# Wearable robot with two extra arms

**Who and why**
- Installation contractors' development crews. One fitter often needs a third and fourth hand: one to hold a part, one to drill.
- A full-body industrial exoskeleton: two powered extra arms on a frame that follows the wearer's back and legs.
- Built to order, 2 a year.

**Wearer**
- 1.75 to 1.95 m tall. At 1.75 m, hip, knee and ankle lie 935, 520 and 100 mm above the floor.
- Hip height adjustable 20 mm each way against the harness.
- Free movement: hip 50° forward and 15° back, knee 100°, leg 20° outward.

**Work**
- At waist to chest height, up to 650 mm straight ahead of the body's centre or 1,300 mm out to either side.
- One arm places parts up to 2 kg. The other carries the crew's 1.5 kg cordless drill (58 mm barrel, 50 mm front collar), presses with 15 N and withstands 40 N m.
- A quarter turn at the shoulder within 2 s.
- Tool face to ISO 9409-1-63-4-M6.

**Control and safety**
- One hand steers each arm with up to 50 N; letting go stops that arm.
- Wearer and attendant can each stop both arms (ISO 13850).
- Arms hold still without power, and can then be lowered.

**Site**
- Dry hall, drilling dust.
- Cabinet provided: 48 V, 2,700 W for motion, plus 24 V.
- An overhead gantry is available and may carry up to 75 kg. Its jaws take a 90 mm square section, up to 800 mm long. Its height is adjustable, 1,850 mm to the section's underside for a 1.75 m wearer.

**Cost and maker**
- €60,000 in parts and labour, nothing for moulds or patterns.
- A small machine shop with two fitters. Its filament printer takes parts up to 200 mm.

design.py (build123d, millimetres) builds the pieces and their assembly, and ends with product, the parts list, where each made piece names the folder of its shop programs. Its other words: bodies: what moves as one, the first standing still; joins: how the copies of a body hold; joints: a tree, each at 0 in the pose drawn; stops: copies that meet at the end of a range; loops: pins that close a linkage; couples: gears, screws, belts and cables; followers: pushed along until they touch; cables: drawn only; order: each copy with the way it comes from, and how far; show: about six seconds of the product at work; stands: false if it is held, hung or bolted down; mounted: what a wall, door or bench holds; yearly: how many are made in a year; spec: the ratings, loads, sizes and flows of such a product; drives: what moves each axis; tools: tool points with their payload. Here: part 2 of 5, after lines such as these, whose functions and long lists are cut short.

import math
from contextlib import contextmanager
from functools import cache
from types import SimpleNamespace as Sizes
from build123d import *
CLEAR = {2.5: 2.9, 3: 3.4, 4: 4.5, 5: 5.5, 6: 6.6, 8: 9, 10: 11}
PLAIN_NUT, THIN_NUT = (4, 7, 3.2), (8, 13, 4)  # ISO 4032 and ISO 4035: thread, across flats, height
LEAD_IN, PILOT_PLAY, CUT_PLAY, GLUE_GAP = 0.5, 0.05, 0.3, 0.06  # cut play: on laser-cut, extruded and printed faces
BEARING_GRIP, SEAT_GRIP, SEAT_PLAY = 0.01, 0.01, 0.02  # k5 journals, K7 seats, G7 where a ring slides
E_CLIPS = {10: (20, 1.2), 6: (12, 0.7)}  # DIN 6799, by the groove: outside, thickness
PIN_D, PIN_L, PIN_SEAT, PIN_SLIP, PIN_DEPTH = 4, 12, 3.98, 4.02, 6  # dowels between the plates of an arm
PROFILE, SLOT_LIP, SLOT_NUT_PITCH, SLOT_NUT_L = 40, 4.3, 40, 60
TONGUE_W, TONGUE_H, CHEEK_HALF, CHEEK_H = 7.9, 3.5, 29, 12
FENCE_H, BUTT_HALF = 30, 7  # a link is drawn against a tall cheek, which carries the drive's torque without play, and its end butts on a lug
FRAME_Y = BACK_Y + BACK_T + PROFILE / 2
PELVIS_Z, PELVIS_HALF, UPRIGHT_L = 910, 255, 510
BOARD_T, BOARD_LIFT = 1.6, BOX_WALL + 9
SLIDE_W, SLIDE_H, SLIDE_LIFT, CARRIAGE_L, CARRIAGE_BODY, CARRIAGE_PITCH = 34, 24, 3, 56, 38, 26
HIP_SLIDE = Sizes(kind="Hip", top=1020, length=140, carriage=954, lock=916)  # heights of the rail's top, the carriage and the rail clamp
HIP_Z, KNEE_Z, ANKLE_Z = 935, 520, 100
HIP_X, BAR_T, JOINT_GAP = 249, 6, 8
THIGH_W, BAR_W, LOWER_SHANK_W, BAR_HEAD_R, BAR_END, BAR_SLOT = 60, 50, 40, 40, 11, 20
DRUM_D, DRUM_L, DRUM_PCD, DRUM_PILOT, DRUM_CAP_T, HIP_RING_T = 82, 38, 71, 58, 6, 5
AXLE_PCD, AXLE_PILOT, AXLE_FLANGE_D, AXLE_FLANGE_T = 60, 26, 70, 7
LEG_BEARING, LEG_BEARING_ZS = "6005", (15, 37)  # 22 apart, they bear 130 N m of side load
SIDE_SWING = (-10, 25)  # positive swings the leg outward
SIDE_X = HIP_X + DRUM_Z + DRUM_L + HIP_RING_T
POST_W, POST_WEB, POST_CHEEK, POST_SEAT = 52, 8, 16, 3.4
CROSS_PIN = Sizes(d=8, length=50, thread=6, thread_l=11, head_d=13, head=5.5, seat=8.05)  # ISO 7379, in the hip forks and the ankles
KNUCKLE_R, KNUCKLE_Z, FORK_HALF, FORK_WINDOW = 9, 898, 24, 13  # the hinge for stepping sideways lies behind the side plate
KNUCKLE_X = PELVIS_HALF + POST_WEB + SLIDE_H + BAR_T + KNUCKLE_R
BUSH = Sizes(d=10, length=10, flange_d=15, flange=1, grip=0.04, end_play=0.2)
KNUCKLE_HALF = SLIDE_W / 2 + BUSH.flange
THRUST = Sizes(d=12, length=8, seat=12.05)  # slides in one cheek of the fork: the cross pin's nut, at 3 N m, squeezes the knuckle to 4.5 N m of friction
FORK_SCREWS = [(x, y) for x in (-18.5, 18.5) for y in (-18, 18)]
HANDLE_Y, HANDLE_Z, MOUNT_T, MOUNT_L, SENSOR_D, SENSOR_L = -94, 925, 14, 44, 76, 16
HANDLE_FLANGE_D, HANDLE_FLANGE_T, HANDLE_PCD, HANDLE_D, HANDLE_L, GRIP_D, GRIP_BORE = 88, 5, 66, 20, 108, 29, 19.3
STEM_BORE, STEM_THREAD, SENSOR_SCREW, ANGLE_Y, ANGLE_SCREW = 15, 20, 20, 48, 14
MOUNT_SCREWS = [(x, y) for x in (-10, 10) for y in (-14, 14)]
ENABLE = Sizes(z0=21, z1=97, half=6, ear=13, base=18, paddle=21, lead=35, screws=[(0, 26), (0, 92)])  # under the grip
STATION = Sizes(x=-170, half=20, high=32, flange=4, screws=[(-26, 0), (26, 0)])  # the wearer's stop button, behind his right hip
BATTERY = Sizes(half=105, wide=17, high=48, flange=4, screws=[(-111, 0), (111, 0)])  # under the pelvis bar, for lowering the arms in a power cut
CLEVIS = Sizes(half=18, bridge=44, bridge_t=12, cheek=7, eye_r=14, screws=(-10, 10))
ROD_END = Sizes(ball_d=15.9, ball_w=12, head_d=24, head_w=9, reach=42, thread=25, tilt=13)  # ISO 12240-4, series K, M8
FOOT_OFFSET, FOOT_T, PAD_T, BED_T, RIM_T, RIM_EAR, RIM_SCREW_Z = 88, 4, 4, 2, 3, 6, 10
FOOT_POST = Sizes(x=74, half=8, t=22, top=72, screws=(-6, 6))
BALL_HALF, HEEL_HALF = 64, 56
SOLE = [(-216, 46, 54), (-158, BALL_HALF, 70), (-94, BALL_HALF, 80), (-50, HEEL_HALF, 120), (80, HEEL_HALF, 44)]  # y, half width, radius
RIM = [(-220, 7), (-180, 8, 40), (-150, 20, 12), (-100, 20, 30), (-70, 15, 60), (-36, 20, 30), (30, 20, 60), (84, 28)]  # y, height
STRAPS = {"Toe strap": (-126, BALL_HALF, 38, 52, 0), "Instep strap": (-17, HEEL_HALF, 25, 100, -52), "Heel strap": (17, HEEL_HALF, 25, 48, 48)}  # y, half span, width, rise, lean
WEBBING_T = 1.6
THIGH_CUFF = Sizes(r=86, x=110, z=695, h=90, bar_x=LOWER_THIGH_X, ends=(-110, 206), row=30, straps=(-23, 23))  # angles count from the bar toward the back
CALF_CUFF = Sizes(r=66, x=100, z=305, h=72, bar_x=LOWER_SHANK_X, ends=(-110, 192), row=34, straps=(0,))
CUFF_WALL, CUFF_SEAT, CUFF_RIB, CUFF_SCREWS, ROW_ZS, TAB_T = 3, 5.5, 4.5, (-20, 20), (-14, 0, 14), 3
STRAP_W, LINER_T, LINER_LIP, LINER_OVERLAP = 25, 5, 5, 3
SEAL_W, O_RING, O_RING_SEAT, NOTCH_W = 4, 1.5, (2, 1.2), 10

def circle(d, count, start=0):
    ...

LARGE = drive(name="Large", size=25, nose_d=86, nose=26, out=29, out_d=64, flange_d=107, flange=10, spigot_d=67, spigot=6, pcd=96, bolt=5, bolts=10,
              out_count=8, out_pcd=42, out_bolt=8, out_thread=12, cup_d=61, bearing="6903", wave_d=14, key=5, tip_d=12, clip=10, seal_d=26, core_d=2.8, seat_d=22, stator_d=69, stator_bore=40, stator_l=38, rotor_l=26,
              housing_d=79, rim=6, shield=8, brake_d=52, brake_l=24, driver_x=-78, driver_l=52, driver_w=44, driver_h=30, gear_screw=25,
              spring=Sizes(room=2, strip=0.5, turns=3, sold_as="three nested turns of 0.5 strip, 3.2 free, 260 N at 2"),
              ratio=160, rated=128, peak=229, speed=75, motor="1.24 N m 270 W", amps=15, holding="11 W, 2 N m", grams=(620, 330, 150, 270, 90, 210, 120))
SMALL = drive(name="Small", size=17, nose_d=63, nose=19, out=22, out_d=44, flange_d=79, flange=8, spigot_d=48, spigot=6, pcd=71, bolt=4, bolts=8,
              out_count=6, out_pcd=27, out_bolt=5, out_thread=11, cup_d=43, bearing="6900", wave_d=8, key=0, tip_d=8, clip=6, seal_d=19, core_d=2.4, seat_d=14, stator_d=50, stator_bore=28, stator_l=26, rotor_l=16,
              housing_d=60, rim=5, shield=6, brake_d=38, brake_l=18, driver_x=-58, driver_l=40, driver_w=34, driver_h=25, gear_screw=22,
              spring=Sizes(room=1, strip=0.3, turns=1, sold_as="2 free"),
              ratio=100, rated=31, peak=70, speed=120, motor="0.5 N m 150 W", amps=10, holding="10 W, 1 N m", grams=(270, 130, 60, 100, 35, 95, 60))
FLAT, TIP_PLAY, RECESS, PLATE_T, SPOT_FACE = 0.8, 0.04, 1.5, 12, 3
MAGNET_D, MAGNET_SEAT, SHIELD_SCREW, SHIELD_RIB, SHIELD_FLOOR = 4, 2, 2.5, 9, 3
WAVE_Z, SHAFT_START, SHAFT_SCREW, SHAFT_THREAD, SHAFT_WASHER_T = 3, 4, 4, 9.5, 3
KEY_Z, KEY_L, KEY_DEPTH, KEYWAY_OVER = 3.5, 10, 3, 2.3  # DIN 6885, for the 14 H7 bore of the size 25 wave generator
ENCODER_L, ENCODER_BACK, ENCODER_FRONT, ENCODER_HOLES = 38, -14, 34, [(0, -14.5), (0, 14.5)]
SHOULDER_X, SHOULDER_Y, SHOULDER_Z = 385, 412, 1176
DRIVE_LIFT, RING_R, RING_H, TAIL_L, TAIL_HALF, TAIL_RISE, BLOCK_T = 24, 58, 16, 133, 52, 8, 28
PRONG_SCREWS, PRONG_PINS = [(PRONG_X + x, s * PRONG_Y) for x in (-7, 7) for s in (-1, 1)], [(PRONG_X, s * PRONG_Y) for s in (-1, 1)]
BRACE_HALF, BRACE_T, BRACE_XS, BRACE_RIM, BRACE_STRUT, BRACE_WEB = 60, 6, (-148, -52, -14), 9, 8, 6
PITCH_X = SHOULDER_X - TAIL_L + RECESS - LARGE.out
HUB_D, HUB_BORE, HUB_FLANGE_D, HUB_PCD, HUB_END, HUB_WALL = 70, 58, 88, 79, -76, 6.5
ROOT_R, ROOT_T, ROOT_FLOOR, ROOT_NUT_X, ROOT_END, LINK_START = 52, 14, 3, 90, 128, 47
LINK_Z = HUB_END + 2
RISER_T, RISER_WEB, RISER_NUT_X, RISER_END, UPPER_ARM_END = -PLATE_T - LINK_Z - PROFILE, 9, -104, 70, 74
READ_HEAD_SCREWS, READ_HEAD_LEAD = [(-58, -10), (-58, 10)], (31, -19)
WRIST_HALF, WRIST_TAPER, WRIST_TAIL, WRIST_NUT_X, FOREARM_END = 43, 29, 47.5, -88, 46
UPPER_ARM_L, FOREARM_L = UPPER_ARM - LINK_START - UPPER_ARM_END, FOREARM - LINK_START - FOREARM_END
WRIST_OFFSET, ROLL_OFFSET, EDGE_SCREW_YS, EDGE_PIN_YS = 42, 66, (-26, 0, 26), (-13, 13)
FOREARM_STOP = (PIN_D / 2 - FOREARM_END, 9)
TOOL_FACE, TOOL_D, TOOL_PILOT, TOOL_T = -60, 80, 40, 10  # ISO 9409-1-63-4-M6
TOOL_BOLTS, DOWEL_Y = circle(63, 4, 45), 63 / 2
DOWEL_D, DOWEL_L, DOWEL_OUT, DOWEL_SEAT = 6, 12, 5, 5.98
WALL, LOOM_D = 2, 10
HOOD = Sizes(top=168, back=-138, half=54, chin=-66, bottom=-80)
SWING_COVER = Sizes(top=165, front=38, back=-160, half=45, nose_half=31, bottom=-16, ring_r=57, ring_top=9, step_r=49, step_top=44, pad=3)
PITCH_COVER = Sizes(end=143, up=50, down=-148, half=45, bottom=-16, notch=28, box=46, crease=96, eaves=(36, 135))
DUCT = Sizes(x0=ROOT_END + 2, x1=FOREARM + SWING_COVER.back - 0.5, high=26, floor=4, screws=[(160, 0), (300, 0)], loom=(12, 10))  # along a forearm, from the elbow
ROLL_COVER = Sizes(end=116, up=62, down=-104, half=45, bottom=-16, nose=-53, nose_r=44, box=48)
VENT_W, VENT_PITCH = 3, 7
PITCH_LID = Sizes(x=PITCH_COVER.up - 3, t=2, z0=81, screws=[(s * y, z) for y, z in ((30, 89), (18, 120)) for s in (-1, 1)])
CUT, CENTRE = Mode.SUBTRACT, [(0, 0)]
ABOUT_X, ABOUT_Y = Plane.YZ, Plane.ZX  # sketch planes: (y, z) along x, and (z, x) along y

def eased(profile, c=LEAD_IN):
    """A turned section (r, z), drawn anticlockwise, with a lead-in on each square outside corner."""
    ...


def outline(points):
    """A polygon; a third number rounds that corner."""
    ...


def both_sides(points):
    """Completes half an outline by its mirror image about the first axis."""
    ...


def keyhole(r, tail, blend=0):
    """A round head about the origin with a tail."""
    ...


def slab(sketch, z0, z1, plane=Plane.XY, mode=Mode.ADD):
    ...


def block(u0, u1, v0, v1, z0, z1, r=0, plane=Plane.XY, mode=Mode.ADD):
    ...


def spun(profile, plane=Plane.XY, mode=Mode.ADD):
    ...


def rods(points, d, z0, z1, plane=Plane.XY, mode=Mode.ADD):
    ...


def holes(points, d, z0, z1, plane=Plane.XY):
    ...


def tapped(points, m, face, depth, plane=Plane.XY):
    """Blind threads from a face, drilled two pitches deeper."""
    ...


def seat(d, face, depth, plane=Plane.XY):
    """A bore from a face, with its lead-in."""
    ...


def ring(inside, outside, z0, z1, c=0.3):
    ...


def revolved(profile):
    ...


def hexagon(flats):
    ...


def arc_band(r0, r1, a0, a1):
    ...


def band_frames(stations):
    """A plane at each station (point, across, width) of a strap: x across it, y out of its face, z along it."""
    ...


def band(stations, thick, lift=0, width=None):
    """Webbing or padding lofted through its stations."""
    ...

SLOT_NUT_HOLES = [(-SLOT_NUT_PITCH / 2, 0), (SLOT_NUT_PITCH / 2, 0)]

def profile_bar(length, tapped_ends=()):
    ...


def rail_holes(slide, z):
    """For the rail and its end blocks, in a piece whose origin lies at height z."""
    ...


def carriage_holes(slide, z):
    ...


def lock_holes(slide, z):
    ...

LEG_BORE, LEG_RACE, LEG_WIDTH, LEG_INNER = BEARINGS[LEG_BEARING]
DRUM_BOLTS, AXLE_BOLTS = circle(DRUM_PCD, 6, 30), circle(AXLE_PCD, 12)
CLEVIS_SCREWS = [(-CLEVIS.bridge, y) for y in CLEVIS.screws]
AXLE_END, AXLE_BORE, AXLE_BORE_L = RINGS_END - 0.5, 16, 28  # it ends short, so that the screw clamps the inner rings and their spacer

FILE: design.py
def axle_profile():
    shaft, pilot, face = (LEG_BORE + BEARING_GRIP) / 2, (AXLE_PILOT - CUT_PLAY) / 2, BAR_T + AXLE_FLANGE_T
    return eased([(0, BAR_T - 3), (pilot, BAR_T - 3), (pilot, BAR_T), (AXLE_FLANGE_D / 2, BAR_T), (AXLE_FLANGE_D / 2, face), (LEG_INNER / 2 - 1, face), (LEG_INNER / 2 - 1, LEG_BEARING_ZS[0]),
                  (shaft, LEG_BEARING_ZS[0]), (shaft, AXLE_END), (0, AXLE_END)])


def make_leg_axle():
    with BuildPart() as part:
        spun(axle_profile())
        seat(AXLE_BORE, BAR_T - 3, AXLE_BORE_L)
        holes(CENTRE, 10, BAR_T, AXLE_END)
        holes(AXLE_BOLTS, 4, BAR_T, BAR_T + AXLE_FLANGE_T)
    return part.part


def spacer_profile():
    return ring(LEG_BORE + 0.2, LEG_INNER - 2, LEG_BEARING_ZS[0] + LEG_WIDTH, LEG_BEARING_ZS[1])


def make_bearing_spacer():
    """Takes the press's and the screw's force from one inner ring to the other"""
    return revolved(spacer_profile())


def make_knee_cap():
    with BuildPart() as part:
        rods([(0, 0)], DRUM_D, 0, DRUM_CAP_T)
        holes(DRUM_BOLTS, CLEAR[5], 0, DRUM_CAP_T)
        holes([(0, 0)], 12, 0, DRUM_CAP_T)
    return part.part


def make_hip_ring():
    """Between a hip's drum and its side plate."""
    with BuildPart() as part:
        rods(CENTRE, DRUM_D, 0, HIP_RING_T)
        holes(DRUM_BOLTS, CLEAR[5], 0, HIP_RING_T)
        holes(CENTRE, DRUM_PILOT, 0, HIP_RING_T)
    return part.part


def make_ankle_clevis():
    """Bridge and outer cheek, about the cross pin; z = 0 is the outer face of the shank bar."""
    c, wide = CLEVIS, CROSS_PIN.length - BAR_T
    top, under = -c.bridge - c.bridge_t / 2, c.bridge_t / 2 - c.bridge
    with BuildPart() as part:
        slab(outline(both_sides([(top, c.half, 2), (under + 6, c.half), (c.eye_r, c.eye_r, c.eye_r - 2)])), 0, wide)
        block(under, 2 * c.eye_r, -BAR_W, BAR_W, 0, wide - c.cheek, mode=CUT)
        tapped(CLEVIS_SCREWS, 6, 0, 16)
        holes(CENTRE, CROSS_PIN.seat, 0, wide)
    return part.part


def make_cross_pin():
    p = CROSS_PIN
    r, thread, end = p.d / 2 - 0.01, p.thread / 2, -p.length - p.thread_l
    with BuildPart() as part:
        spun([(0, end), (thread - 0.5, end), (thread, end + 0.5), (thread, -p.length), (r, -p.length), (r, 0), (p.head_d / 2, 0), (p.head_d / 2, p.head, 0.6), (0, p.head)])
        slab(hexagon(4), p.head / 2, p.head, mode=CUT)
    return part.part


def make_rod_end():
    """About its ball, whose bore lies along x; the shank points down."""
    r = ROD_END
    with BuildPart() as part:
        spun(eased([(0, -r.head_w / 2), (r.head_d / 2, -r.head_w / 2), (r.head_d / 2, r.head_w / 2), (0, r.head_w / 2)], 1), ABOUT_X)
        rods(CENTRE, 8, -r.reach, 2 - r.head_d / 2)
        Sphere(r.ball_d / 2 + 0.04, rotation=(0, 90, 0), mode=CUT)
    return part.part


def make_rod_end_ball():
    r = ROD_END
    with BuildPart() as part:
        Sphere(r.ball_d / 2, rotation=(0, 90, 0))
        Box(r.ball_w, r.head_d, r.head_d, mode=Mode.INTERSECT)
        holes(CENTRE, CROSS_PIN.d + 0.02, -r.ball_w, r.ball_w, ABOUT_X)
    return part.part


FORK_HOLES = [(HIP_Z - KNUCKLE_Z + x, FRAME_Y + y) for x, y in FORK_SCREWS]
MOUNT_HOLES = [(HIP_Z - HANDLE_Z + x, HANDLE_Y + MOUNT_L / 2 + y) for x, y in MOUNT_SCREWS]
ANGLE_HOLES = [(s * ANGLE_SCREW, ANGLE_Y + 24) for s in (-1, 1)]


def make_hip_side_plate():
    back, drop, fork = FRAME_Y + CROSS_PIN.length / 2, HIP_Z - HANDLE_Z, HIP_Z - KNUCKLE_Z
    low, high, bend = fork + FORK_HALF + 2, fork - FORK_HALF - 2, back - CROSS_PIN.length - 12
    with BuildPart() as part:
        slab(keyhole(DRUM_D / 2 + 2, [(drop + 26, HANDLE_Y + 0.5, 4), (30, 0), (28, 90, 60), (low, bend, 40), (low, back, 6), (high, back, 6), (high, bend + 12, 40), (-28, 100, 40), (-28, 0),
                                      (drop - 26, HANDLE_Y + 0.5, 4)], 8), 0, BAR_T)
        holes(DRUM_BOLTS + FORK_HOLES, CLEAR[5], 0, BAR_T)
        holes([(0, 0)], 12, 0, BAR_T)
        holes(MOUNT_HOLES, CLEAR[6], 0, BAR_T)
        holes(ANGLE_HOLES, 5, 0, BAR_T)
    return part.part


def make_corner_post():
    """Stands on the pelvis bar's end, which its two cheeks grip, and carries the hip's rail: x down from the bar's centre, z outward from its end."""
    top, half = PELVIS_Z - HIP_SLIDE.top - BAR_END, PROFILE / 2
    with BuildPart() as part:
        block(top, top + HIP_SLIDE.length + 2 * BAR_END, -POST_W / 2, POST_W / 2, 0, POST_WEB, 6)
        for s in (-1, 1):
            block(-half, half, *sorted((s * (half + CUT_PLAY / 2), s * POST_W / 2)), -POST_CHEEK, 0)
        holes(CENTRE, CLEAR[8], 0, POST_WEB)
        holes(CENTRE, 14.5, POST_SEAT, POST_WEB)
        holes(rail_holes(HIP_SLIDE, PELVIS_Z), 4, 0, POST_WEB)
    return part.part


BRACKET_BACK, BRACKET_SEAT = -KNUCKLE_R - BAR_T, 3.5


def make_carriage_bracket():
    """On the hip's carriage and rail clamp, about the knuckle that the leg hangs from: x down, z outward."""
    top, half, r = KNUCKLE_Z - HIP_SLIDE.carriage - CARRIAGE_L / 2, SLIDE_W / 2, KNUCKLE_R
    with BuildPart() as part:
        slab(outline([(BRACKET_BACK, top), (-r, top, 2), (-r, -r, 6.2), (0, -r), (0, r), (-r, r, 6.2), (-r, FORK_HALF + 3, 2), (BRACKET_BACK, FORK_HALF + 3)]), -half, half, ABOUT_Y)
        rods(CENTRE, 2 * r, -half, half, ABOUT_Y)
        holes(CENTRE, BUSH.d, -half, half, ABOUT_Y)
        holes(carriage_holes(HIP_SLIDE, KNUCKLE_Z) + lock_holes(HIP_SLIDE, KNUCKLE_Z), CLEAR[4], BRACKET_BACK, 0)
        holes(lock_holes(HIP_SLIDE, KNUCKLE_Z), 8.5, BRACKET_BACK + BRACKET_SEAT, 0)
    return part.part


def make_knuckle_bush():
    b, bore = BUSH, CROSS_PIN.seat / 2
    return revolved(eased([(bore, b.flange - b.length), ((b.d + b.grip) / 2, b.flange - b.length), ((b.d + b.grip) / 2, 0), (b.flange_d / 2, 0), (b.flange_d / 2, b.flange), (bore, b.flange)], 0.3))


def fork_stop(angle):
    """The height of the fork's cross bar whose edge meets the carriage bracket after that angle."""
    a = math.radians(abs(angle))
    return round((FORK_HALF * math.sin(a) - KNUCKLE_R) / math.cos(a), 2)


def make_hip_fork():
    """A frame round the knuckle, on the side plate; its two cross bars end the leg's swing sideways"""
    half, face = CROSS_PIN.length / 2, SIDE_X - KNUCKLE_X
    with BuildPart() as part:
        block(-FORK_HALF, FORK_HALF, -half, half, -KNUCKLE_R, face, 3)
        block(-FORK_WINDOW, FORK_WINDOW, -KNUCKLE_HALF - BUSH.end_play, KNUCKLE_HALF, -KNUCKLE_R, face, 5.2, mode=CUT)
        for s, angle in zip((1, -1), SIDE_SWING):
            block(*sorted((s * KNUCKLE_R, s * FORK_HALF)), -half, half, -KNUCKLE_R, fork_stop(angle), mode=CUT)
        holes(CENTRE, CROSS_PIN.seat, 0, half, ABOUT_Y)
        holes(CENTRE, THRUST.seat, -half, 0, ABOUT_Y)
        holes(FORK_SCREWS, 5, -KNUCKLE_R, face)
    return part.part


HIP_ANGLE = Sizes(w=40, h=40, wall=6, length=50)
ANGLE_BOLTS = [(28, s * ANGLE_SCREW) for s in (-1, 1)]


def make_hip_angle():
    """Stock angle along z; one leg lies on the side plate."""
    a = HIP_ANGLE
    with BuildPart() as part:
        slab(outline([(0, 0), (a.w, 0), (a.w, a.wall), (a.wall, a.wall), (a.wall, a.h), (0, a.h)]), -a.length / 2, a.length / 2)
        holes([(y - ANGLE_Y, x) for x, y in ANGLE_HOLES], CLEAR[5], 0, a.wall, ABOUT_X)
        holes([(z, x) for x, z in ANGLE_BOLTS], 6, 0, a.wall, ABOUT_Y)
    return part.part


def make_handle_mount():
    with BuildPart() as part:
        block(-27, 27, -MOUNT_L / 2, MOUNT_L / 2, 0, MOUNT_T, 2)
        holes(MOUNT_SCREWS, 6, 0, MOUNT_T)
        holes([(MOUNT_T / 2, s * SENSOR_SCREW) for s in (-1, 1)], CLEAR[5], -MOUNT_L, MOUNT_L, ABOUT_Y)
    return part.part


HANDLE_BOLTS, SENSOR_BOLTS = circle(HANDLE_PCD, 6, 30), [(s * SENSOR_SCREW, 0) for s in (-1, 1)]


def make_force_sensor():
    with BuildPart() as part:
        spun(eased([(0, 0), (SENSOR_D / 2 - 8, 0), (SENSOR_D / 2 - 8, 6), (SENSOR_D / 2, 6), (SENSOR_D / 2, SENSOR_L), (10, SENSOR_L), (10, 7), (0, 7)]))
        holes(HANDLE_BOLTS, 5, SENSOR_L - 9, SENSOR_L)
        holes(SENSOR_BOLTS, 5, 0, 12)
    return part.part


def make_handle_flange():
    with BuildPart() as part:
        rods([(0, 0)], HANDLE_FLANGE_D, 0, HANDLE_FLANGE_T)
        holes(HANDLE_BOLTS, CLEAR[5], 0, HANDLE_FLANGE_T)
        holes([(0, 0)], CLEAR[8], 0, HANDLE_FLANGE_T)
    return part.part


def stem_profile():
    return eased([(0, 0), (HANDLE_D / 2, 0), (HANDLE_D / 2, HANDLE_L), (0, HANDLE_L)])


def make_handle_stem():
    with BuildPart() as part:
        spun(stem_profile())
        seat(STEM_BORE, HANDLE_L, STEM_THREAD - HANDLE_L)
        holes(CENTRE, 8, 0, STEM_THREAD)
        holes(ENABLE.screws, 3, -HANDLE_D, 0, ABOUT_X)
    return part.part


def make_handle_grip():
    e = ENABLE
    with BuildPart() as part:
        spun([(GRIP_BORE / 2, 6), (GRIP_D / 2, 6, 2), (GRIP_D / 2, HANDLE_L, 3), (GRIP_BORE / 2, HANDLE_L)])
        block(-GRIP_D, 0, -e.half - CUT_PLAY, e.half + CUT_PLAY, e.z0 - CUT_PLAY, e.z1 + CUT_PLAY, mode=CUT)
    return part.part


def make_enabling_switch():
    """The fingers hold its paddle half way in; let go or clenched, it opens both contacts."""
    e = ENABLE
    with BuildPart() as part:
        block(-e.half, e.half, e.z0, e.z1, -e.ear, -HANDLE_D / 4, 2, ABOUT_X)
        block(-e.half, e.half, e.z0 + 10, e.z1 - 10, -e.base, -e.ear, 2, ABOUT_X)
        block(1 - e.half, e.half - 1, e.lead + 5, e.z1 - 12, -e.paddle, -e.base, 4, ABOUT_X)
        holes(CENTRE, HANDLE_D, 0, HANDLE_L)
        holes(e.screws, CLEAR[3], -HANDLE_D, 0, ABOUT_X)
    return part.part


def make_stop_station():
    half = STATION.half
    with BuildPart() as part:
        block(-half, half, -half, half, 0, STATION.high, 5)
        block(-half - 12, half + 12, -10, 10, 0, STATION.flange, 3)
        holes(STATION.screws, CLEAR[4], 0, STATION.flange)
    return part.part


def make_battery():
    b = BATTERY
    with BuildPart() as part:
        block(-b.half, b.half, -b.wide, b.wide, 0, b.high, 3)
        block(-b.half - 12, b.half + 12, -10, 10, 0, b.flange, 3)
        holes(b.screws, CLEAR[4], 0, b.flange)
    return part.part


def make_stop_mushroom():
    return revolved([(0, 0), (9, 0), (9, 10), (16, 10), (16, 19, 5), (0, 21)])


def sole(inset=0):
    """x across the foot from its centre line, y to the back."""
    edge = outline([(w, y, r) for y, w, r in both_sides(SOLE)])
    with BuildSketch() as sketch:
        add(edge)
        if inset:
            offset(amount=-inset)
    return sketch.sketch


POST_SCREWS = [(FOOT_POST.x, y) for y in FOOT_POST.screws]


def make_foot_plate():
    """Its tab carries the foot post."""
    tab, toe, heel = FOOT_POST.x + FOOT_POST.half + 2, SOLE[0][0], SOLE[-1][0]
    with BuildPart() as part:
        slab(sole(), 0, FOOT_T)
        slab(outline(both_sides([(HEEL_HALF - 2, 34), (tab, 16, 6)])), 0, FOOT_T)
        for y0, y1, half in ((toe + 18, -152, 38), (-140, -92, 48), (-80, -30, 41), (30, heel - 16, 34)):
            block(-half, half, y0, y1, 0, FOOT_T, 16, mode=CUT)
        block(-41, 20, -18, 18, 0, FOOT_T, 16, mode=CUT)
        holes(POST_SCREWS, CLEAR[5], 0, FOOT_T)
    return part.part


def make_foot_post():
    """Stands on the foot plate's tab, and leans out to the rod end"""
    p, high = FOOT_POST, FOOT_POST.top - PAD_T - FOOT_T
    with BuildPart() as part:
        slab(outline([(0, p.x - p.half), (0, p.x + p.half), (16, p.x + p.half, 12), (40, FOOT_OFFSET + p.half, 12), (high, FOOT_OFFSET + p.half), (high, FOOT_OFFSET - p.half),
                      (46, FOOT_OFFSET - p.half, 12), (22, p.x - p.half, 12)]), -p.t / 2, p.t / 2, ABOUT_Y)
        tapped(POST_SCREWS, 5, 0, 14)
        tapped([(FOOT_OFFSET, 0)], 8, high, -18)
    return part.part


def make_sole_pad():
    with BuildPart() as part:
        slab(sole(), 0, PAD_T)
    return part.part


def make_foot_bed():
    """A tray for the boot: its rim rises toward the heel, and has an ear with a nut for each end of each strap."""
    high, (_, flats, _) = RIM[-1][1], PLAIN_NUT
    with BuildPart() as part:
        slab(sole(), 0, high)
        slab(sole(RIM_T), BED_T, high, mode=CUT)
        fillet(part.faces().filter_by(Plane.XY).sort_by(Axis.Z)[1].edges(), 2)
        for y, half, *_ in STRAPS.values():
            for s in (-1, 1):
                block(*sorted((s * (half - RIM_EAR), s * (half - 1))), y - 11, y + 11, 1, high, 2)
                slab(Pos(y, RIM_SCREW_Z) * hexagon(flats + CUT_PLAY), *sorted((s * (half - RIM_EAR), s * (half - BED_T))), ABOUT_X, CUT)
            holes([(y, RIM_SCREW_Z)], CLEAR[4], -half, half, ABOUT_X)
        slab(outline(RIM + [(RIM[-1][0], 2 * high), (RIM[0][0], 2 * high)]), -2 * BALL_HALF, 2 * BALL_HALF, ABOUT_X, CUT)
    return part.part


def boot_strap(name):
    """An arch of webbing from one side of the foot bed's rim to the other, with its buckle."""
    _, half, width, rise, lean = STRAPS[name]
    foot = RIM_SCREW_Z + 9
    arch = [(((half + 0.5) * math.copysign(abs(math.cos(t)) ** 0.6, math.cos(t)), lean * math.sin(t) ** 2, foot + rise * math.sin(t)), (0, -1, 0), width) for t in (k * math.pi / 12 for k in range(13))]
    with BuildPart() as part:
        band(arch, WEBBING_T)
        for s in (-1, 1):
            block(-width / 2 - 1, width / 2 + 1, 2, foot, *sorted((s * half, s * (half + WEBBING_T))), 2, ABOUT_X)
            block(-width / 2 - 2, width / 2 + 2, foot - 4, foot + 6, *sorted((s * half, s * (half + 2 * WEBBING_T))), 1, ABOUT_X)
        holes([(0, RIM_SCREW_Z)], CLEAR[4], -2 * half, 2 * half, ABOUT_X)
        if lean <= 0:
            top = band_frames(arch)[5]
            block(-width / 2 - 4, width / 2 + 4, -2, 5, -12, 12, 2, top)
            block(-width / 2, width / 2, WEBBING_T + 1, 6, -8, 8, plane=top, mode=CUT)
    return part.part


def make_toe_strap():
    return boot_strap("Toe strap")


def make_instep_strap():
    return boot_strap("Instep strap")


def make_heel_strap():
    return boot_strap("Heel strap")


def screw_rows(c):
    """A plane at each end of a cuff, where its straps are screwed on: x round the leg, y up, z out of the shell."""
    return [ABOUT_X.rotated((0, 0, angle)) for angle in (c.ends[0] + c.row, c.ends[1] - c.row)]


def cuff(c):
    """A springy shell, open toward the front of the leg's inner side; x points to the bar, and the channels in its block clear the carriage's screws."""
    face, screws = c.bar_x - c.x, [(0, z) for z in CUFF_SCREWS]
    with BuildPart() as part:
        slab(arc_band(c.r - CUFF_WALL, c.r, *c.ends), -c.h / 2, c.h / 2)
        fillet([edge for edge in part.edges() if abs(edge.length - CUFF_WALL) < 0.01], 8)
        block(-21, 21, -c.h / 2, c.h / 2, c.r - 8, face, 1.5, ABOUT_X)
        holes(CENTRE, 2 * (c.r - CUFF_WALL), -c.h, c.h)
        for s in (-1, 1):
            block(c.r + 1, face + 4, *sorted((s * 8.5, s * 17.5)), -c.h, c.h, 2, mode=CUT)
        holes(screws, CLEAR[5], 0, face, ABOUT_X)
        holes(screws, 11, 0, face - CUFF_SEAT, ABOUT_X)
        for row in screw_rows(c):
            block(-5, 5, -c.h / 2, c.h / 2, c.r - 1, c.r + CUFF_RIB, 2, row)
            holes([(0, z + step) for z in c.straps for step in ROW_ZS], 2.3, c.r - CUFF_WALL - 1, c.r + CUFF_RIB, row)
    return part.part


def liner(c):
    with BuildPart() as part:
        slab(arc_band(c.r - CUFF_WALL - LINER_T, c.r - CUFF_WALL, c.ends[0] - LINER_OVERLAP, c.ends[1] + LINER_OVERLAP), -c.h / 2 - LINER_LIP, c.h / 2 + LINER_LIP)
    return part.part


def cuff_strap(c):
    """Bridges the cuff's opening between two buckles, whose tabs are screwed to the shell."""
    start, end, seat = c.ends[1], c.ends[0] + 360, c.r + CUFF_RIB
    with BuildPart() as part:
        slab(arc_band(c.r + 1, c.r + 1 + WEBBING_T, start - 8, end + 8), -STRAP_W / 2, STRAP_W / 2)
        for row, edge, s in zip(screw_rows(c), (end, start), (1, -1)):
            def span(a, b):
                return sorted((edge + s * a, edge + s * b))

            slab(arc_band(c.r + CUT_PLAY, seat + TAB_T, *span(4, c.row - 6)), -17, 17)
            for angle in (8, 16):
                slab(arc_band(c.r + 4, seat + 2 * TAB_T, *span(angle, angle + 4)), -STRAP_W / 2, STRAP_W / 2, mode=CUT)
            block(*sorted((s * 5, -s * 12)), -19, 19, seat, seat + TAB_T, 2, row)
            holes([(0, z) for z in ROW_ZS], 3.2, c.r, seat + TAB_T, row)
    return part.part


def make_thigh_cuff():
    return cuff(THIGH_CUFF)


def make_calf_cuff():
    return cuff(CALF_CUFF)


def make_thigh_liner():
    return liner(THIGH_CUFF)


def make_calf_liner():
    return liner(CALF_CUFF)


def make_thigh_strap():
    return cuff_strap(THIGH_CUFF)


def make_calf_strap():
    return cuff_strap(CALF_CUFF)


# ======== Drives; each function takes LARGE or SMALL
def make_gear_case(d):
    """Circular spline and the outer ring of the crossed-roller bearing, with its lip seal."""
    race, cup, top = d.out_d / 2 + 0.05, d.cup_d / 2 + 0.1, d.flange + d.spigot
    with BuildPart() as part:
        spun(eased([(race, -d.nose), (d.nose_d / 2, -d.nose), (d.nose_d / 2, 0), (d.flange_d / 2, 0), (d.flange_d / 2, d.flange), (d.spigot_d / 2, d.flange),
                    (d.spigot_d / 2, top), (cup, top), (cup, 2), (race + 2, 2), (race + 2, 9 - d.nose + 3), (race, 9 - d.nose + 3),
                    (race, 9 - d.nose), (race + 3, 6 - d.nose), (race, 3 - d.nose)]))
        holes(d.gear_bolts, CLEAR[d.bolt], 0, d.flange)
    return part.part


def make_gear_output(d):
    """Output flange, inner ring of the crossed-roller bearing and the flexspline's cup."""
    race, cup, floor = d.out_d / 2, d.cup_d / 2, d.out_thread + 3 - d.out
    with BuildPart() as part:
        spun([(0, -d.out), (race - LEAD_IN, -d.out), (race, LEAD_IN - d.out), (race, 3 - d.nose), (race + 3, 6 - d.nose), (race, 9 - d.nose), (race, floor - 1),
              (cup, floor - 1), (cup, d.flange + d.spigot - 1), (cup - 0.6, d.flange + d.spigot - 1), (cup - 0.6, floor), (0, floor)])
        holes(d.out_bolts, d.out_bolt, -d.out, d.out_thread - d.out)
    return part.part


def flatted_bore(d, z0, z1, play):
    with BuildSketch() as sketch:
        Circle((d.tip_d + play) / 2)
        with Locations((d.tip_d - FLAT + play / 2, 0)):
            Rectangle(d.tip_d, d.tip_d, mode=CUT)
    slab(sketch.sketch, z0, z1, mode=CUT)


def make_wave_generator(d):
    with BuildPart() as part:
        spun(eased([(0, WAVE_Z), (d.cup_d / 2 - 0.7, WAVE_Z), (d.cup_d / 2 - 0.7, d.floor - 3), (0, d.floor - 3)]))
        if d.key:
            holes(CENTRE, d.wave_d, 0, d.floor)
            block(0, d.wave_d / 2 + KEYWAY_OVER, -d.key / 2, d.key / 2, 0, d.floor, mode=CUT)
        else:
            flatted_bore(d, 0, d.floor, 0)
    return part.part


def keyway_floor(d):
    return d.wave_d / 2 - KEY_DEPTH


def make_key(d):
    with BuildPart() as part:
        with BuildSketch(ABOUT_X.offset(keyway_floor(d))):
            with Locations((0, KEY_Z + KEY_L / 2)):
                SlotOverall(KEY_L, d.key, rotation=90)
        extrude(amount=d.key)
    return part.part


def housing_profile(d):
    """An O-ring round the gear's spigot and a lip seal ahead of the front bearing shut the grease in."""
    body, stator, seat_top, pilot = d.housing_d / 2, d.stator_d / 2 + GLUE_GAP / 2, d.front + d.width, (d.spigot_d + PILOT_PLAY) / 2
    gland, gland_z, seal, seal_z = d.spigot_d / 2 + O_RING_SEAT[0], d.flange + O_RING_SEAT[1], d.seal_d / 2, d.floor + SEAL_W
    return eased([(gland, d.flange), (d.flange_d / 2, d.flange), (d.flange_d / 2, d.flange + d.rim), (body, d.flange + d.rim), (body, d.top),
                  (stator, d.top), (stator, d.stator_z), (stator - 2, d.stator_z), (stator - 2, seat_top), (d.front_seat / 2, seat_top), (d.front_seat / 2, d.front),
                  (seal - 1, d.front), (seal - 1, seal_z), (seal, seal_z), (seal, d.floor), (pilot, d.floor), (pilot, gland_z), (gland, gland_z)])


def notch_floor(d):
    return d.lead_z - d.core_d / 2 - 1


def make_motor_housing(d):
    with BuildPart() as part:
        spun(housing_profile(d))
        holes(d.gear_bolts, CLEAR[d.bolt], d.flange, d.flange + d.rim)
        tapped(d.shield_bolts, SHIELD_SCREW, d.top, -8)
        block(-d.housing_d, 0, -NOTCH_W / 2, NOTCH_W / 2, notch_floor(d), d.top, mode=CUT)  # the stator's three leads slide down it
    return part.part


def make_shaft_seal(d):
    lip, outside = d.bore / 2 - 0.2, d.seal_d / 2 + 0.1
    return revolved([(lip, 0), (lip + 1.5, 0), (lip + 1.5, SEAL_W - 1.5), (outside - 1.5, SEAL_W - 1.5), (outside - 1.5, 0), (outside, 0), (outside, SEAL_W), (lip + 1, SEAL_W), (lip, 0.6)])


def make_wave_spring(d):
    """Pushes the rear bearing's sliding outer ring, so that the stack may be long or short, and keeps the shaft seated against the wave generator's thrust.
    Its three waves are drawn as steps, and nested turns as one"""
    inside, outside, thick, top = d.race / 2 - 2.5, d.race / 2 - 0.2, d.spring.turns * d.spring.strip, d.spring.room + 0.2
    with BuildPart() as part:
        for angle in range(0, 360, 120):
            slab(arc_band(inside, outside, angle, angle + 60), 0, thick)
            slab(arc_band(inside, outside, angle + 60, angle + 120), top - thick, top)
            for step in (angle, angle + 60):
                slab(arc_band(inside, outside, step - 1, step + 1), 0, top)
    return part.part


def make_stator(d):
    return revolved(ring(d.stator_bore, d.stator_d, d.stator_z, d.stator_z + d.stator_l, 1))


def make_rotor(d):
    return revolved(ring(d.seat_d, d.stator_bore - 1, d.rotor_z, d.rotor_z + d.rotor_l))


def shaft_profile(d):
    nose, tip = (d.wave_d - TIP_PLAY) / 2, (d.tip_d - TIP_PLAY) / 2
    journal, collar, seat_r = (d.bore + BEARING_GRIP) / 2, d.inner / 2 - 0.7, (d.seat_d - GLUE_GAP) / 2
    front, rotor_top = d.front + d.width, d.rotor_z + d.rotor_l
    return eased([(0, SHAFT_START), (nose, SHAFT_START), (nose, d.floor - 3), (journal, d.floor - 3), (journal, front), (collar, front), (collar, d.rotor_z - 3), (seat_r + 2, d.rotor_z - 3),
                  (seat_r + 2, d.rotor_z), (seat_r, d.rotor_z), (seat_r, rotor_top), (collar, rotor_top), (collar, d.rear), (journal, d.rear), (journal, d.hub_z), (tip, d.hub_z),
                  (tip, d.shaft_end), (0, d.shaft_end)], 0.3)


def shaft_flats(d):
    """From an end to a shoulder: where the brake hub sits, and a wave generator that has no key."""
    return [(d.shaft_end, d.hub_z)] + [(SHAFT_START, d.floor - 3)] * (not d.key)


def clip_groove(d):
    return d.clip_z, d.clip_z + E_CLIPS[d.clip][1] + 0.05

def make_rotor_shaft(d):
    """Stainless, so that it leaves the encoder magnet's field alone; a screw in its end holds the wave generator against the shoulder."""
    with BuildPart() as part:
        spun(shaft_profile(d))
        tapped(CENTRE, SHAFT_SCREW, SHAFT_START, SHAFT_THREAD)
        holes(CENTRE, MAGNET_D + 0.1, d.shaft_end - MAGNET_SEAT, d.shaft_end)
        z0, z1 = clip_groove(d)
        spun([(d.clip / 2, z0), (d.tip_d, z0), (d.tip_d, z1), (d.clip / 2, z1)], mode=CUT)
        for span in shaft_flats(d):
            block((d.tip_d - TIP_PLAY) / 2 - FLAT, d.tip_d, -d.tip_d, d.tip_d, *sorted(span), mode=CUT)
        if d.key:
            end = KEY_Z + KEY_L - d.key / 2
            block(-d.key / 2, d.key / 2, 0, end, keyway_floor(d), d.wave_d, plane=ABOUT_X, mode=CUT)
            holes([(0, end)], d.key, keyway_floor(d), d.wave_d, ABOUT_X)
    return part.part


def creep_groove(d):
    """Diameter and sides of the groove for the O-ring that keeps the sliding outer ring from creeping round in its aluminium seat."""
    (wide, deep), middle = O_RING_SEAT, d.rear + d.width / 2
    return d.race + 2 * deep, middle - wide / 2, middle + wide / 2


def make_end_shield(d):
    """Carries the rear bearing and the brake; its tongue is the driver's heat sink, and lets a key through to the gear's screws."""
    half, end = d.driver_w / 2 + 9, d.driver_x - d.driver_l / 2
    with BuildPart() as part:
        slab(keyhole(d.housing_d / 2 + 1, both_sides([(0, half), (end, half, 5)]), 8), d.top, d.brake_z)
        block(end - 20, -d.pcd / 2 - 2, SHIELD_RIB - half, half - SHIELD_RIB, d.top, d.brake_z - SHIELD_FLOOR, 11, mode=CUT)
        spun(eased([(0, d.rear), (d.stator_d / 2, d.rear), (d.stator_d / 2, d.top + 1), (0, d.top + 1)]))
        seat(d.rear_seat, d.rear, d.width + d.spring.room)
        holes(CENTRE, *creep_groove(d))
        holes([(0, 0)], d.race - 5, d.rear, d.brake_z)
        holes(d.shield_bolts, CLEAR[SHIELD_SCREW], d.top, d.brake_z)
        holes([(x, y) for x, y in d.gear_bolts if x < 0 and abs(y) < half - 5], CLEAR[d.bolt], d.top, d.brake_z)
        holes(d.driver_bolts, 3, d.top, d.brake_z)
        tapped(d.brake_bolts, 3, d.brake_z, -6)
        holes([(d.driver_x, 0)], 22, d.top, d.brake_z)
    return part.part


def make_brake(d):
    with BuildPart() as part:
        spun(ring(d.tip_d + 8.4, d.brake_d, d.brake_z, d.brake_z + d.brake_l))
        for k in range(len(d.brake_bolts)):
            block(d.brake_d / 2 - 4, d.brake_d / 2 + 8, -4, 4, d.brake_z, d.brake_z + 3, 2, Plane.XY.rotated((0, 0, 120 * k)))
        holes(d.brake_bolts, CLEAR[3], d.brake_z, d.brake_z + 3)
        holes([(0, 0)], d.brake_d - 8, d.brake_z + 3, d.brake_z + 6.4)
        holes(ENCODER_HOLES, 3, d.brake_z + d.brake_l - 7.5, d.brake_z + d.brake_l)
    return part.part


def make_brake_disc(d):
    """Its hub stands on the shaft's shoulder, which sets the air gap, and is kept there by a clip."""
    hub, disc, z = d.tip_d / 2 + 4, d.brake_d / 2 - 4.5, d.brake_z
    with BuildPart() as part:
        spun([(0, d.hub_z), (hub, d.hub_z), (hub, z + 3.2), (disc, z + 3.2), (disc, z + 6.2), (hub, z + 6.2), (hub, d.clip_z), (0, d.clip_z)])
        flatted_bore(d, z, d.clip_z, 0)
    return part.part


def make_magnet():
    return revolved(eased([(0, 0), (MAGNET_D / 2, 0), (MAGNET_D / 2, 3), (0, 3)], 0.2))


def make_encoder_board():
    with BuildPart() as part:
        block(ENCODER_BACK, ENCODER_FRONT, -ENCODER_L / 2, ENCODER_L / 2, 0, BOARD_T)
        holes(ENCODER_HOLES, 3.2, 0, BOARD_T)
    return part.part


def make_driver(d):
    """Servo driver: sockets for the loom at its back and sides, for brake and encoder toward the motor, for the motor underneath."""
    x0, x1, half, z = d.driver_x - d.driver_l / 2, d.driver_x + d.driver_l / 2, d.driver_w / 2, d.brake_z
    with BuildPart() as part:
        block(x0, x1, -half - 8, half + 8, z, z + 3, 2)
        block(x0 + 3, x1 - 3, -half, half, z + 3, z + d.driver_h, 2)
        block(x0, x1, -half + 2, half - 2, z + 7, z + d.driver_h - 2)
        block(x0 + 12, x1 - 4, -half - 3, half + 3, z + 7, z + d.driver_h - 2)
        block(d.driver_x - 7, d.driver_x + 7, -5, 5, z - 4, z)
        for k in range(-2, 3):
            block(x0 + 6, x1 - 6, k * half / 3 - 1, k * half / 3 + 1, z + d.driver_h - 1.5, z + d.driver_h, mode=CUT)
        holes(d.driver_bolts, CLEAR[3], z, z + 3)
    return part.part


# ======== Arm links
COVER_SCREW_XS = {"large": -86, "swing": -22, "wrist": 22}


def gear_seat(d, cover_x, half):
    """The gear's nose goes through the plate, its flange is screwed on top; each cover half is screwed to an edge."""
    seat(d.nose_d + PILOT_PLAY, 0, -PLATE_T)
    holes(d.gear_bolts, d.bolt, -PLATE_T, 0)
    for s in (-1, 1):
        tapped([(-PLATE_T / 2, cover_x)], 4, s * half, -s * 9.5, ABOUT_Y)


def large_plate(shape, top):
    slab(shape, -PLATE_T, top)
    rods([(0, 0)], 2 * RING_R, 0, RING_H)
    holes([(0, 0)], LARGE.flange_d + 1, 0, RING_H)
    gear_seat(LARGE, COVER_SCREW_XS["large"], TAIL_HALF)


def make_joint_plate():
    with BuildPart() as part:
        large_plate(keyhole(RING_R, both_sides([(0, TAIL_HALF), (-TAIL_L, TAIL_HALF, 6)]), 12), TAIL_RISE)
        block(-TAIL_L - 20, -68, -37, 37, -PLATE_T, TAIL_RISE, 10, mode=CUT)
        holes(PRONG_SCREWS, CLEAR[6], -PLATE_T, TAIL_RISE)
        holes(PRONG_PINS, PIN_SLIP, -PLATE_T, TAIL_RISE)
        tapped(READ_HEAD_SCREWS, 3, -PLATE_T, 7)
    return part.part


BASE_SCREWS = [(FRAME_Y - SHOULDER_Y, y) for y, _ in SLOT_NUT_HOLES]


def make_base_plate():
    """Carries the shoulder pitch drive behind the upright"""
    slot = FRAME_Y - SHOULDER_Y
    end = slot - PROFILE / 2
    front, back = HOOD.chin + 3, HOOD.back - 3
    with BuildPart() as part:
        large_plate(outline(both_sides([(RING_R + 1, BRACE_HALF, RING_R), (front, BRACE_HALF, 1), (front, TAIL_HALF, 6), (back, TAIL_HALF, 6), (back, BRACE_HALF, 1), (end, BRACE_HALF, 8)])), 0)
        block(slot + 26, -66, -34, 34, -PLATE_T, 0, 12, mode=CUT)
        for s in (-1, 1):
            tapped([(-PLATE_T / 2, x) for x in BRACE_XS], 6, s * BRACE_HALF, -s * 12, ABOUT_Y)
            block(slot - TONGUE_W / 2, slot + TONGUE_W / 2, *sorted((s * 28, s * 48)), 0, TONGUE_H, 1)
        holes(BASE_SCREWS, CLEAR[8], -PLATE_T, 0)
        holes(BASE_SCREWS, 14.5, -PLATE_T, SPOT_FACE - PLATE_T)
    return part.part


BRACE_SCREWS = [(s * (PITCH_X + PLATE_T / 2), y) for s in (-1, 1) for y in BRACE_XS]


def make_brace_plate():
    """One above and one below tie both base plates into a box, which takes the swing drives' torque off the uprights' slots.
    Their long bars are struts, and so are thick and narrow"""
    x, y0, y1 = PITCH_X + PLATE_T / 2, BRACE_XS[0], BRACE_XS[-1]
    with BuildPart() as part:
        with BuildSketch():
            with BuildLine():
                Polyline((-x, y1), (-x, y0), (-x / 2, y1), (0, y0), (x / 2, y1), (x, y0), (x, y1))
            trace(line_width=BRACE_WEB)
            with Locations((0, y0), (0, y1)):
                Rectangle(2 * x, BRACE_STRUT)
            with Locations(*BRACE_SCREWS):
                Circle(BRACE_RIM)
            offset(amount=BRACE_WEB / 2)  # out and in again rounds every inside corner
            offset(amount=-BRACE_WEB / 2)
        extrude(amount=BRACE_T)
        holes(BRACE_SCREWS, CLEAR[6], 0, BRACE_T)
    return part.part


def make_shoulder_block():
    """On the pitch gear's output, in its coordinates; y points along the swing axis."""
    face, top, half = RECESS - LARGE.out, DRIVE_LIFT - PLATE_T, TAIL_HALF - 2
    with BuildPart() as part:
        slab(keyhole(35, [(-half, top, 1), (-half, -10, 6), (0, -22), (half, -10, 6), (half, top, 1)], 6), face - BLOCK_T, face)
        seat(LARGE.out_d + PILOT_PLAY, face, -RECESS)
        holes([(0, 0)], HUB_BORE, face - BLOCK_T, -LARGE.out - HUB_WALL)
        holes(LARGE.out_bolts, CLEAR[8], face - BLOCK_T, face)
        tapped([(face - TAIL_L - x, y) for x, y in PRONG_SCREWS], 6, top, -15, ABOUT_Y)
        holes([(face - TAIL_L - x, y) for x, y in PRONG_PINS], PIN_SEAT, top - PIN_DEPTH - 1, top, ABOUT_Y)
    return part.part


def hub_profile():
    face, floor = RECESS - LARGE.out, -LARGE.out - HUB_WALL
    return eased([(HUB_BORE / 2, HUB_END), (HUB_FLANGE_D / 2 - PILOT_PLAY / 2, HUB_END), (HUB_FLANGE_D / 2 - PILOT_PLAY / 2, HUB_END + 10), (HUB_D / 2, HUB_END + 10), (HUB_D / 2, face),
                  (LARGE.out_d / 2 + PILOT_PLAY / 2, face), (LARGE.out_d / 2 + PILOT_PLAY / 2, -LARGE.out), (12, -LARGE.out), (12, floor), (HUB_BORE / 2, floor)])


HUB_BOLTS = circle(HUB_PCD, 6, 30)


def make_output_hub():
    with BuildPart() as part:
        spun(hub_profile())
        holes(LARGE.out_bolts, CLEAR[8], -LARGE.out - HUB_WALL, -LARGE.out)
        holes(HUB_BOLTS, 6, HUB_END, HUB_END + 10)
    return part.part


SCALE_Z = -37


def make_encoder_ring():
    return revolved(ring(HUB_D + GLUE_GAP, 80, SCALE_Z, SCALE_Z + 6))


def make_read_head():
    with BuildPart() as part:
        block(-64, -52, -14, 14, -PLATE_T - 3, -PLATE_T, 2)
        block(-64, -52, -6, 6, SCALE_Z - 2, -PLATE_T - 3, 1)
        block(-53, -40.5, -6, 6, SCALE_Z - 2, SCALE_Z + 8, 1)
        holes(READ_HEAD_SCREWS, CLEAR[3], -PLATE_T - 3, -PLATE_T)
    return part.part


ROOT_SCREWS = [(ROOT_NUT_X + x, y) for x, y in SLOT_NUT_HOLES]


LINK_SIDE = Location(Plane((0, 0, LINK_Z + PROFILE / 2), (1, 0, 0), (0, 1, 0)))  # on a link's axis, looking at its tall cheek


def fence(x0, x1, face, way, screws):
    """The tall cheek, with the holes for the screws into the profile's side slot."""
    block(x0, x1, PROFILE / 2, CHEEK_HALF, *sorted((face, face + way * FENCE_H)))
    holes(screws, CLEAR[8], PROFILE / 2, 2 * CHEEK_HALF, Plane(LINK_SIDE))


def make_root_plate():
    """A tray: its cheeks run on round the hub as a rim, so that the arm's weight nowhere bends the bare plate."""
    low, top, left = LINK_Z - ROOT_T, LINK_Z + CHEEK_H, -PROFILE / 2 - CUT_PLAY
    with BuildPart() as part:
        slab(keyhole(ROOT_R, both_sides([(0, CHEEK_HALF), (ROOT_END, CHEEK_HALF)]), 20), low, top)
        block(LINK_START, ROOT_END, left, PROFILE / 2, LINK_Z, top, mode=CUT)
        for y0, y1 in ((left, -BUTT_HALF), (BUTT_HALF, PROFILE / 2)):
            block(0, LINK_START, y0, y1, LINK_Z, top, mode=CUT)
        fence(ROOT_R + 6, ROOT_END, LINK_Z, 1, ROOT_SCREWS)
        holes(CENTRE, HUB_FLANGE_D, HUB_END, top)
        holes(CENTRE, HUB_BORE + 4, low + ROOT_FLOOR, HUB_END)
        holes(HUB_BOLTS, CLEAR[6], low, HUB_END)
        holes(ROOT_SCREWS, CLEAR[8], low, LINK_Z)
    return part.part


def make_upper_arm():
    return profile_bar(UPPER_ARM_L)


def make_forearm():
    return profile_bar(FOREARM_L)


RISER_SCREWS = [(RISER_NUT_X + x, y) for x, y in SLOT_NUT_HOLES]


def make_elbow_riser():
    low, front = -PLATE_T - RISER_T, BLOCK_T - TAIL_L
    with BuildPart() as part:
        slab(outline(both_sides([(-TAIL_L, TAIL_HALF, 6), (front, TAIL_HALF, 2), (front, CHEEK_HALF, 8), (-RISER_END, CHEEK_HALF)])), low, -PLATE_T)
        block(front, 0, -TAIL_HALF, TAIL_HALF, low + RISER_WEB, 0, mode=CUT)
        fence(-TAIL_L, -RISER_END, low, -1, RISER_SCREWS)
        block(-UPPER_ARM_END, -RISER_END, -BUTT_HALF, BUTT_HALF, low - CHEEK_H / 2, low)
        holes(PRONG_PINS, PIN_SEAT, low, -PLATE_T)
        holes(PRONG_SCREWS, 6, low, -PLATE_T)
        holes(RISER_SCREWS, CLEAR[8], low, -PLATE_T)
        holes(RISER_SCREWS, 14, low + RISER_WEB, -PLATE_T)
    return part.part


SWING_SCREWS = [(WRIST_NUT_X + x, y) for x, y in SLOT_NUT_HOLES]


def make_wrist_swing_plate():
    with BuildPart() as part:
        slab(outline(both_sides([(WRIST_HALF, WRIST_HALF, WRIST_HALF - 1), (-32, WRIST_HALF, 20), (-64, 24, 20), (WRIST_NUT_X - 34, PROFILE / 2, 8)])), -PLATE_T, 0)
        for x0, x1 in ((WRIST_NUT_X - 33, WRIST_NUT_X - 26), (WRIST_NUT_X + 26, -FOREARM_END - 2)):
            block(x0, x1, -TONGUE_W / 2, TONGUE_W / 2, 0, TONGUE_H, 1)
        gear_seat(SMALL, COVER_SCREW_XS["swing"], WRIST_HALF)
        holes([FOREARM_STOP], PIN_SEAT, -PLATE_T, 0)
        holes(SWING_SCREWS, CLEAR[8], -PLATE_T, 0)
        holes(SWING_SCREWS, 14.5, -PLATE_T, SPOT_FACE - PLATE_T)
    return part.part


def make_wrist_joint_plate():
    with BuildPart() as part:
        slab(outline(both_sides([(1 - WRIST_HALF, WRIST_HALF, WRIST_HALF - 0.2), (WRIST_TAPER, WRIST_HALF, 10), (WRIST_TAIL, WRIST_HALF - 9, 2)])), -PLATE_T, 0)
        gear_seat(SMALL, COVER_SCREW_XS["wrist"], WRIST_HALF)
        tapped([(y, -PLATE_T / 2) for y in EDGE_SCREW_YS], 5, WRIST_TAIL, -11, ABOUT_X)
        holes([(y, -PLATE_T / 2) for y in EDGE_PIN_YS], PIN_SEAT, WRIST_TAIL - PIN_DEPTH - 1, WRIST_TAIL, ABOUT_X)
    return part.part


def edge_screws(offset, ys=EDGE_SCREW_YS):
    return [(offset + PLATE_T / 2, y) for y in ys]


def wrist_arm_outline(offset, play=0, overhang=1):
    return outline(both_sides([(-28 - play, 26 + play, 20), (offset - 8, 36 + play, 20), (offset + PLATE_T + overhang, 36 + play, 3)]))


def wrist_arm(offset):
    """From a wrist gear's output to the next gear's plate, which stands square to it."""
    face = RECESS - SMALL.out
    with BuildPart() as part:
        slab(wrist_arm_outline(offset), face - PLATE_T, face)
        seat(SMALL.out_d + PILOT_PLAY, face, -RECESS)
        holes(SMALL.out_bolts + edge_screws(offset), CLEAR[5], face - PLATE_T, face)
        holes(edge_screws(offset), 9.5, face - 5.5, face)
        holes(edge_screws(offset, EDGE_PIN_YS), PIN_SLIP, face - PLATE_T, face)
    return part.part


def make_pitch_arm():
    return wrist_arm(WRIST_OFFSET)


def make_roll_arm():
    with BuildPart() as part:
        add(wrist_arm(ROLL_OFFSET))
        block(30, ROLL_OFFSET - 10, -20, 20, -SMALL.out - PLATE_T, 0, 8, mode=CUT)
    return part.part


TOOL_WALL = 6.5


def flange_profile():
    face, floor, pilot = RECESS - SMALL.out, -SMALL.out - TOOL_WALL, (SMALL.out_d + PILOT_PLAY) / 2
    return eased([(TOOL_PILOT / 2, TOOL_FACE), (TOOL_D / 2, TOOL_FACE), (TOOL_D / 2, TOOL_FACE + TOOL_T), (25, TOOL_FACE + TOOL_T), (25, face), (pilot, face),
                  (pilot, -SMALL.out), (8, -SMALL.out), (8, floor), (TOOL_PILOT / 2, floor)])


def make_tool_flange():
    with BuildPart() as part:
        spun(flange_profile())
        holes(SMALL.out_bolts, CLEAR[5], -SMALL.out - TOOL_WALL, -SMALL.out)
        holes(TOOL_BOLTS, 6, TOOL_FACE, TOOL_FACE + TOOL_T)
        holes([(0, -DOWEL_Y)], DOWEL_SEAT, TOOL_FACE, TOOL_FACE + TOOL_T)
        holes(circle(71, 8, 22.5), 2.4, TOOL_FACE, TOOL_FACE + TOOL_T)
    return part.part


def make_dowel(d, length):
    return revolved(eased([(0, 0), (d / 2, 0), (d / 2, length), (0, length)], 0.1 * d))


def make_loom_duct():
    """A channel upside down on a forearm, open at both ends."""
    d, half = DUCT, PROFILE / 2
    with BuildPart() as part:
        for t, mode in ((0, Mode.ADD), (WALL, CUT)):
            slab(outline([(half - t, 0), (half - t, d.high - t, 5 - t), (t - half, d.high - t, 5 - t), (t - half, 0)]), d.x0, d.x1, ABOUT_X, mode)
        rods(d.screws, 13, 0, d.high - 1)
        holes(d.screws, CLEAR[4], 0, d.floor)
        holes(d.screws, 9.4, d.floor, d.high)
    return part.part


# ======== Covers: each skin is drawn once outside and once a wall further in, then parted along y = 0
def rounded_end(part, end, r, axis=Axis.Z):
    fillet(part.faces().sort_by(axis)[end].outer_wire().edges(), r)


def hood_skin(t, chin):
    h = HOOD
    with BuildPart() as part:
        slab(keyhole(RING_R - t, both_sides([(0, h.half - t), (h.back + t, h.half - t, 9 - t)]), 14 + t), RING_H + 0.5 - t, h.top - t)
        rounded_end(part, -1, 8 - t)
        with BuildPart() as lower:
            block(h.back + t, h.chin - t, t - h.half, h.half - t, (h.bottom if chin else -PLATE_T - 3) + t, RING_H + 0.5 - t, 9 - t)
            rounded_end(lower, 0, (6 if chin else 2.6) - t)
        for angle, half, proud in () if t else ((0, 13, 2.5), (-48, 4, 1.5), (48, 4, 1.5)):  # raised bands down the barrel
            block(RING_R - 6, RING_R + proud, -half, half, RING_H + 0.5, h.top - 9, proud, Plane.XY.rotated((0, 0, angle)))
    return part.part


def swing_skin(t):
    c = SWING_COVER
    with BuildPart() as part:
        slab(outline(both_sides([(c.front - t, c.nose_half - t, 24 - t), (-34, c.half - 2 - t, 120), (-96, c.half - t), (c.back + t, c.half - 5 - t, 10 - t)])), c.bottom + t, c.top - t)
        rounded_end(part, -1, 7 - t)
        slab(outline([(c.bottom + t, c.back + 34), (c.bottom + 11 + t, c.back), (c.bottom + t, c.back)]), -c.half, c.half, ABOUT_Y, CUT)
        spun([(0, c.bottom + t), (c.ring_r - t, c.bottom + t, 4 - t), (c.ring_r - t, c.ring_top - t, 5 - t), (c.step_r - t, c.ring_top + 3 - t, 2 + t),
              (c.step_r - t, c.step_top - t, 7 - t), (c.nose_half - t, c.step_top + 7 - t), (0, c.step_top + 7 - t)])
        if not t:  # a pad on the front of the step, and one above it for the marker bracket
            block(-16, 16, 0, c.step_top - 6, c.step_r - 8, c.step_r + 2, 6, ABOUT_X)
            block(-17, -1, MARKER.z0 + 2, MARKER.z1 - 2, c.front - 4, c.front + c.pad, 3, ABOUT_X)
    return part.part


def barrel_section(c, t, *top):
    return outline(both_sides([(t - c.half, c.half - t, c.half - 0.2 - t), *top]))


def gabled(t, z0):
    """The facets of a wrist pitch cover as (y, z), t inside its skin: they meet in a ridge along the seam."""
    c = PITCH_COVER
    side = [(c.half - t, z0, 8 - t), (c.half - t, c.crease), (c.eaves[0] - 0.84 * t, c.eaves[1] - 0.84 * t, 7 - t)]
    return outline(side + [(0, c.end - t)] + [(-y, *rest) for y, *rest in reversed(side)])


def pitch_skin(t):
    c = PITCH_COVER
    with BuildPart() as part:
        slab(barrel_section(c, t, (WRIST_TAPER + 1.5 - t / 4, c.half - t, 12 - t), (c.up - t, c.half - 9.5 - 0.6 * t)), c.bottom + t, PITCH_LID.z0 - 2)
        rounded_end(part, 0, 3 - t)
        with BuildPart() as box:
            slab(gabled(t, c.box + t), c.down + t, c.up - t, ABOUT_X)
            for end in (0, -1):
                chamfer(box.faces().sort_by(Axis.X)[end].outer_wire().edges(), 5.5 - 0.6 * t)
    return part.part


def roll_skin(t):
    c = ROLL_COVER
    with BuildPart() as part:
        slab(barrel_section(c, t, (c.up - t, c.half - t, 10 - t)), c.bottom + t, 40)
        rounded_end(part, 0, 3 - t)
        with BuildPart() as body:
            block(t - c.half, c.up - t, t - c.half, c.half - t, 18 + t, c.end - t, 10 - t)
            rounded_end(body, -1, 6 - t)
        with BuildPart() as box:
            block(c.down + t, 0, t - 32, 32 - t, c.box - 22 + t, c.end - 10 - t, 7 - t)
            rounded_end(box, 0, 5 - t, Axis.X)
        spun([(0, c.nose - t), (c.nose_r - t, c.nose - t), (c.nose_r - t, 0), (0, 0)])
    return part.part


HOODS = ("Base", "Shoulder", "Elbow")
HOOD_TIES = [(-122, HOOD.top - 7), (24, HOOD.top - 7), (RING_R - 6, 32)]
COVER_TIES = {"Base": [(-90, HOOD.top - 7), *HOOD_TIES[1:]], "Shoulder": HOOD_TIES, "Elbow": HOOD_TIES,
              "Swing": [(-98, SWING_COVER.top - 7), (22, SWING_COVER.top - 7), (39, 42), (50, -3)], "Pitch": [(x, PITCH_COVER.end - 15) for x in (-138, -74, 36)],
              "Roll": [(-66, ROLL_COVER.box - 15), (26, ROLL_COVER.end - 7)]}  # x, z of the screws across the seam
TIE_FLOOR = 3
LOOM_CLIPS, TOOL_SOCKET = {s: Pos(4, s * (PITCH_COVER.half + 29), 14) * Rot(0, 135, 0) for s in (-1, 1)}, (50, 0)
LOOM_Z = {"Large": LARGE.brake_z + 18, "Small": SMALL.brake_z + 15}
ELBOW_GROMMETS = {s: Pos(-74, s * HOOD.half, LOOM_Z["Large"]) * Rot(0, 0, -90 * s) for s in (-1, 1)}  # on the outer side
GROMMETS = {**dict.fromkeys(("Base", "Shoulder"), (HOOD.back, 0, LOOM_Z["Large"])), "Swing": (SWING_COVER.back, 0, LOOM_Z["Small"]), "Roll": (ROLL_COVER.down, 0, LOOM_Z["Small"])}


def grommet_slot(place):
    block(-20, 20, -9, 9, -1, WALL + 2, 8.9, Plane(place * Location(ABOUT_X)), CUT)


def hood_vents(name):
    """Air comes in below, rises past motor and driver, and leaves above"""
    h = HOOD
    for k in range(5):
        z, x = h.top - 46 + k * VENT_PITCH, h.back + 18 + k * VENT_PITCH
        if name == "Base":
            block(h.top - 100, h.top - 24, x, x + VENT_W, -h.half, h.half, plane=ABOUT_Y, mode=CUT)
        else:
            for s in (-1, 1):
                block(h.back, h.back + WALL, *sorted((s * 8, s * 42)), z, z + VENT_W, mode=CUT)
                block(x, x + VENT_W, *sorted((s * 8, s * 42)), h.bottom, h.bottom + WALL, mode=CUT)
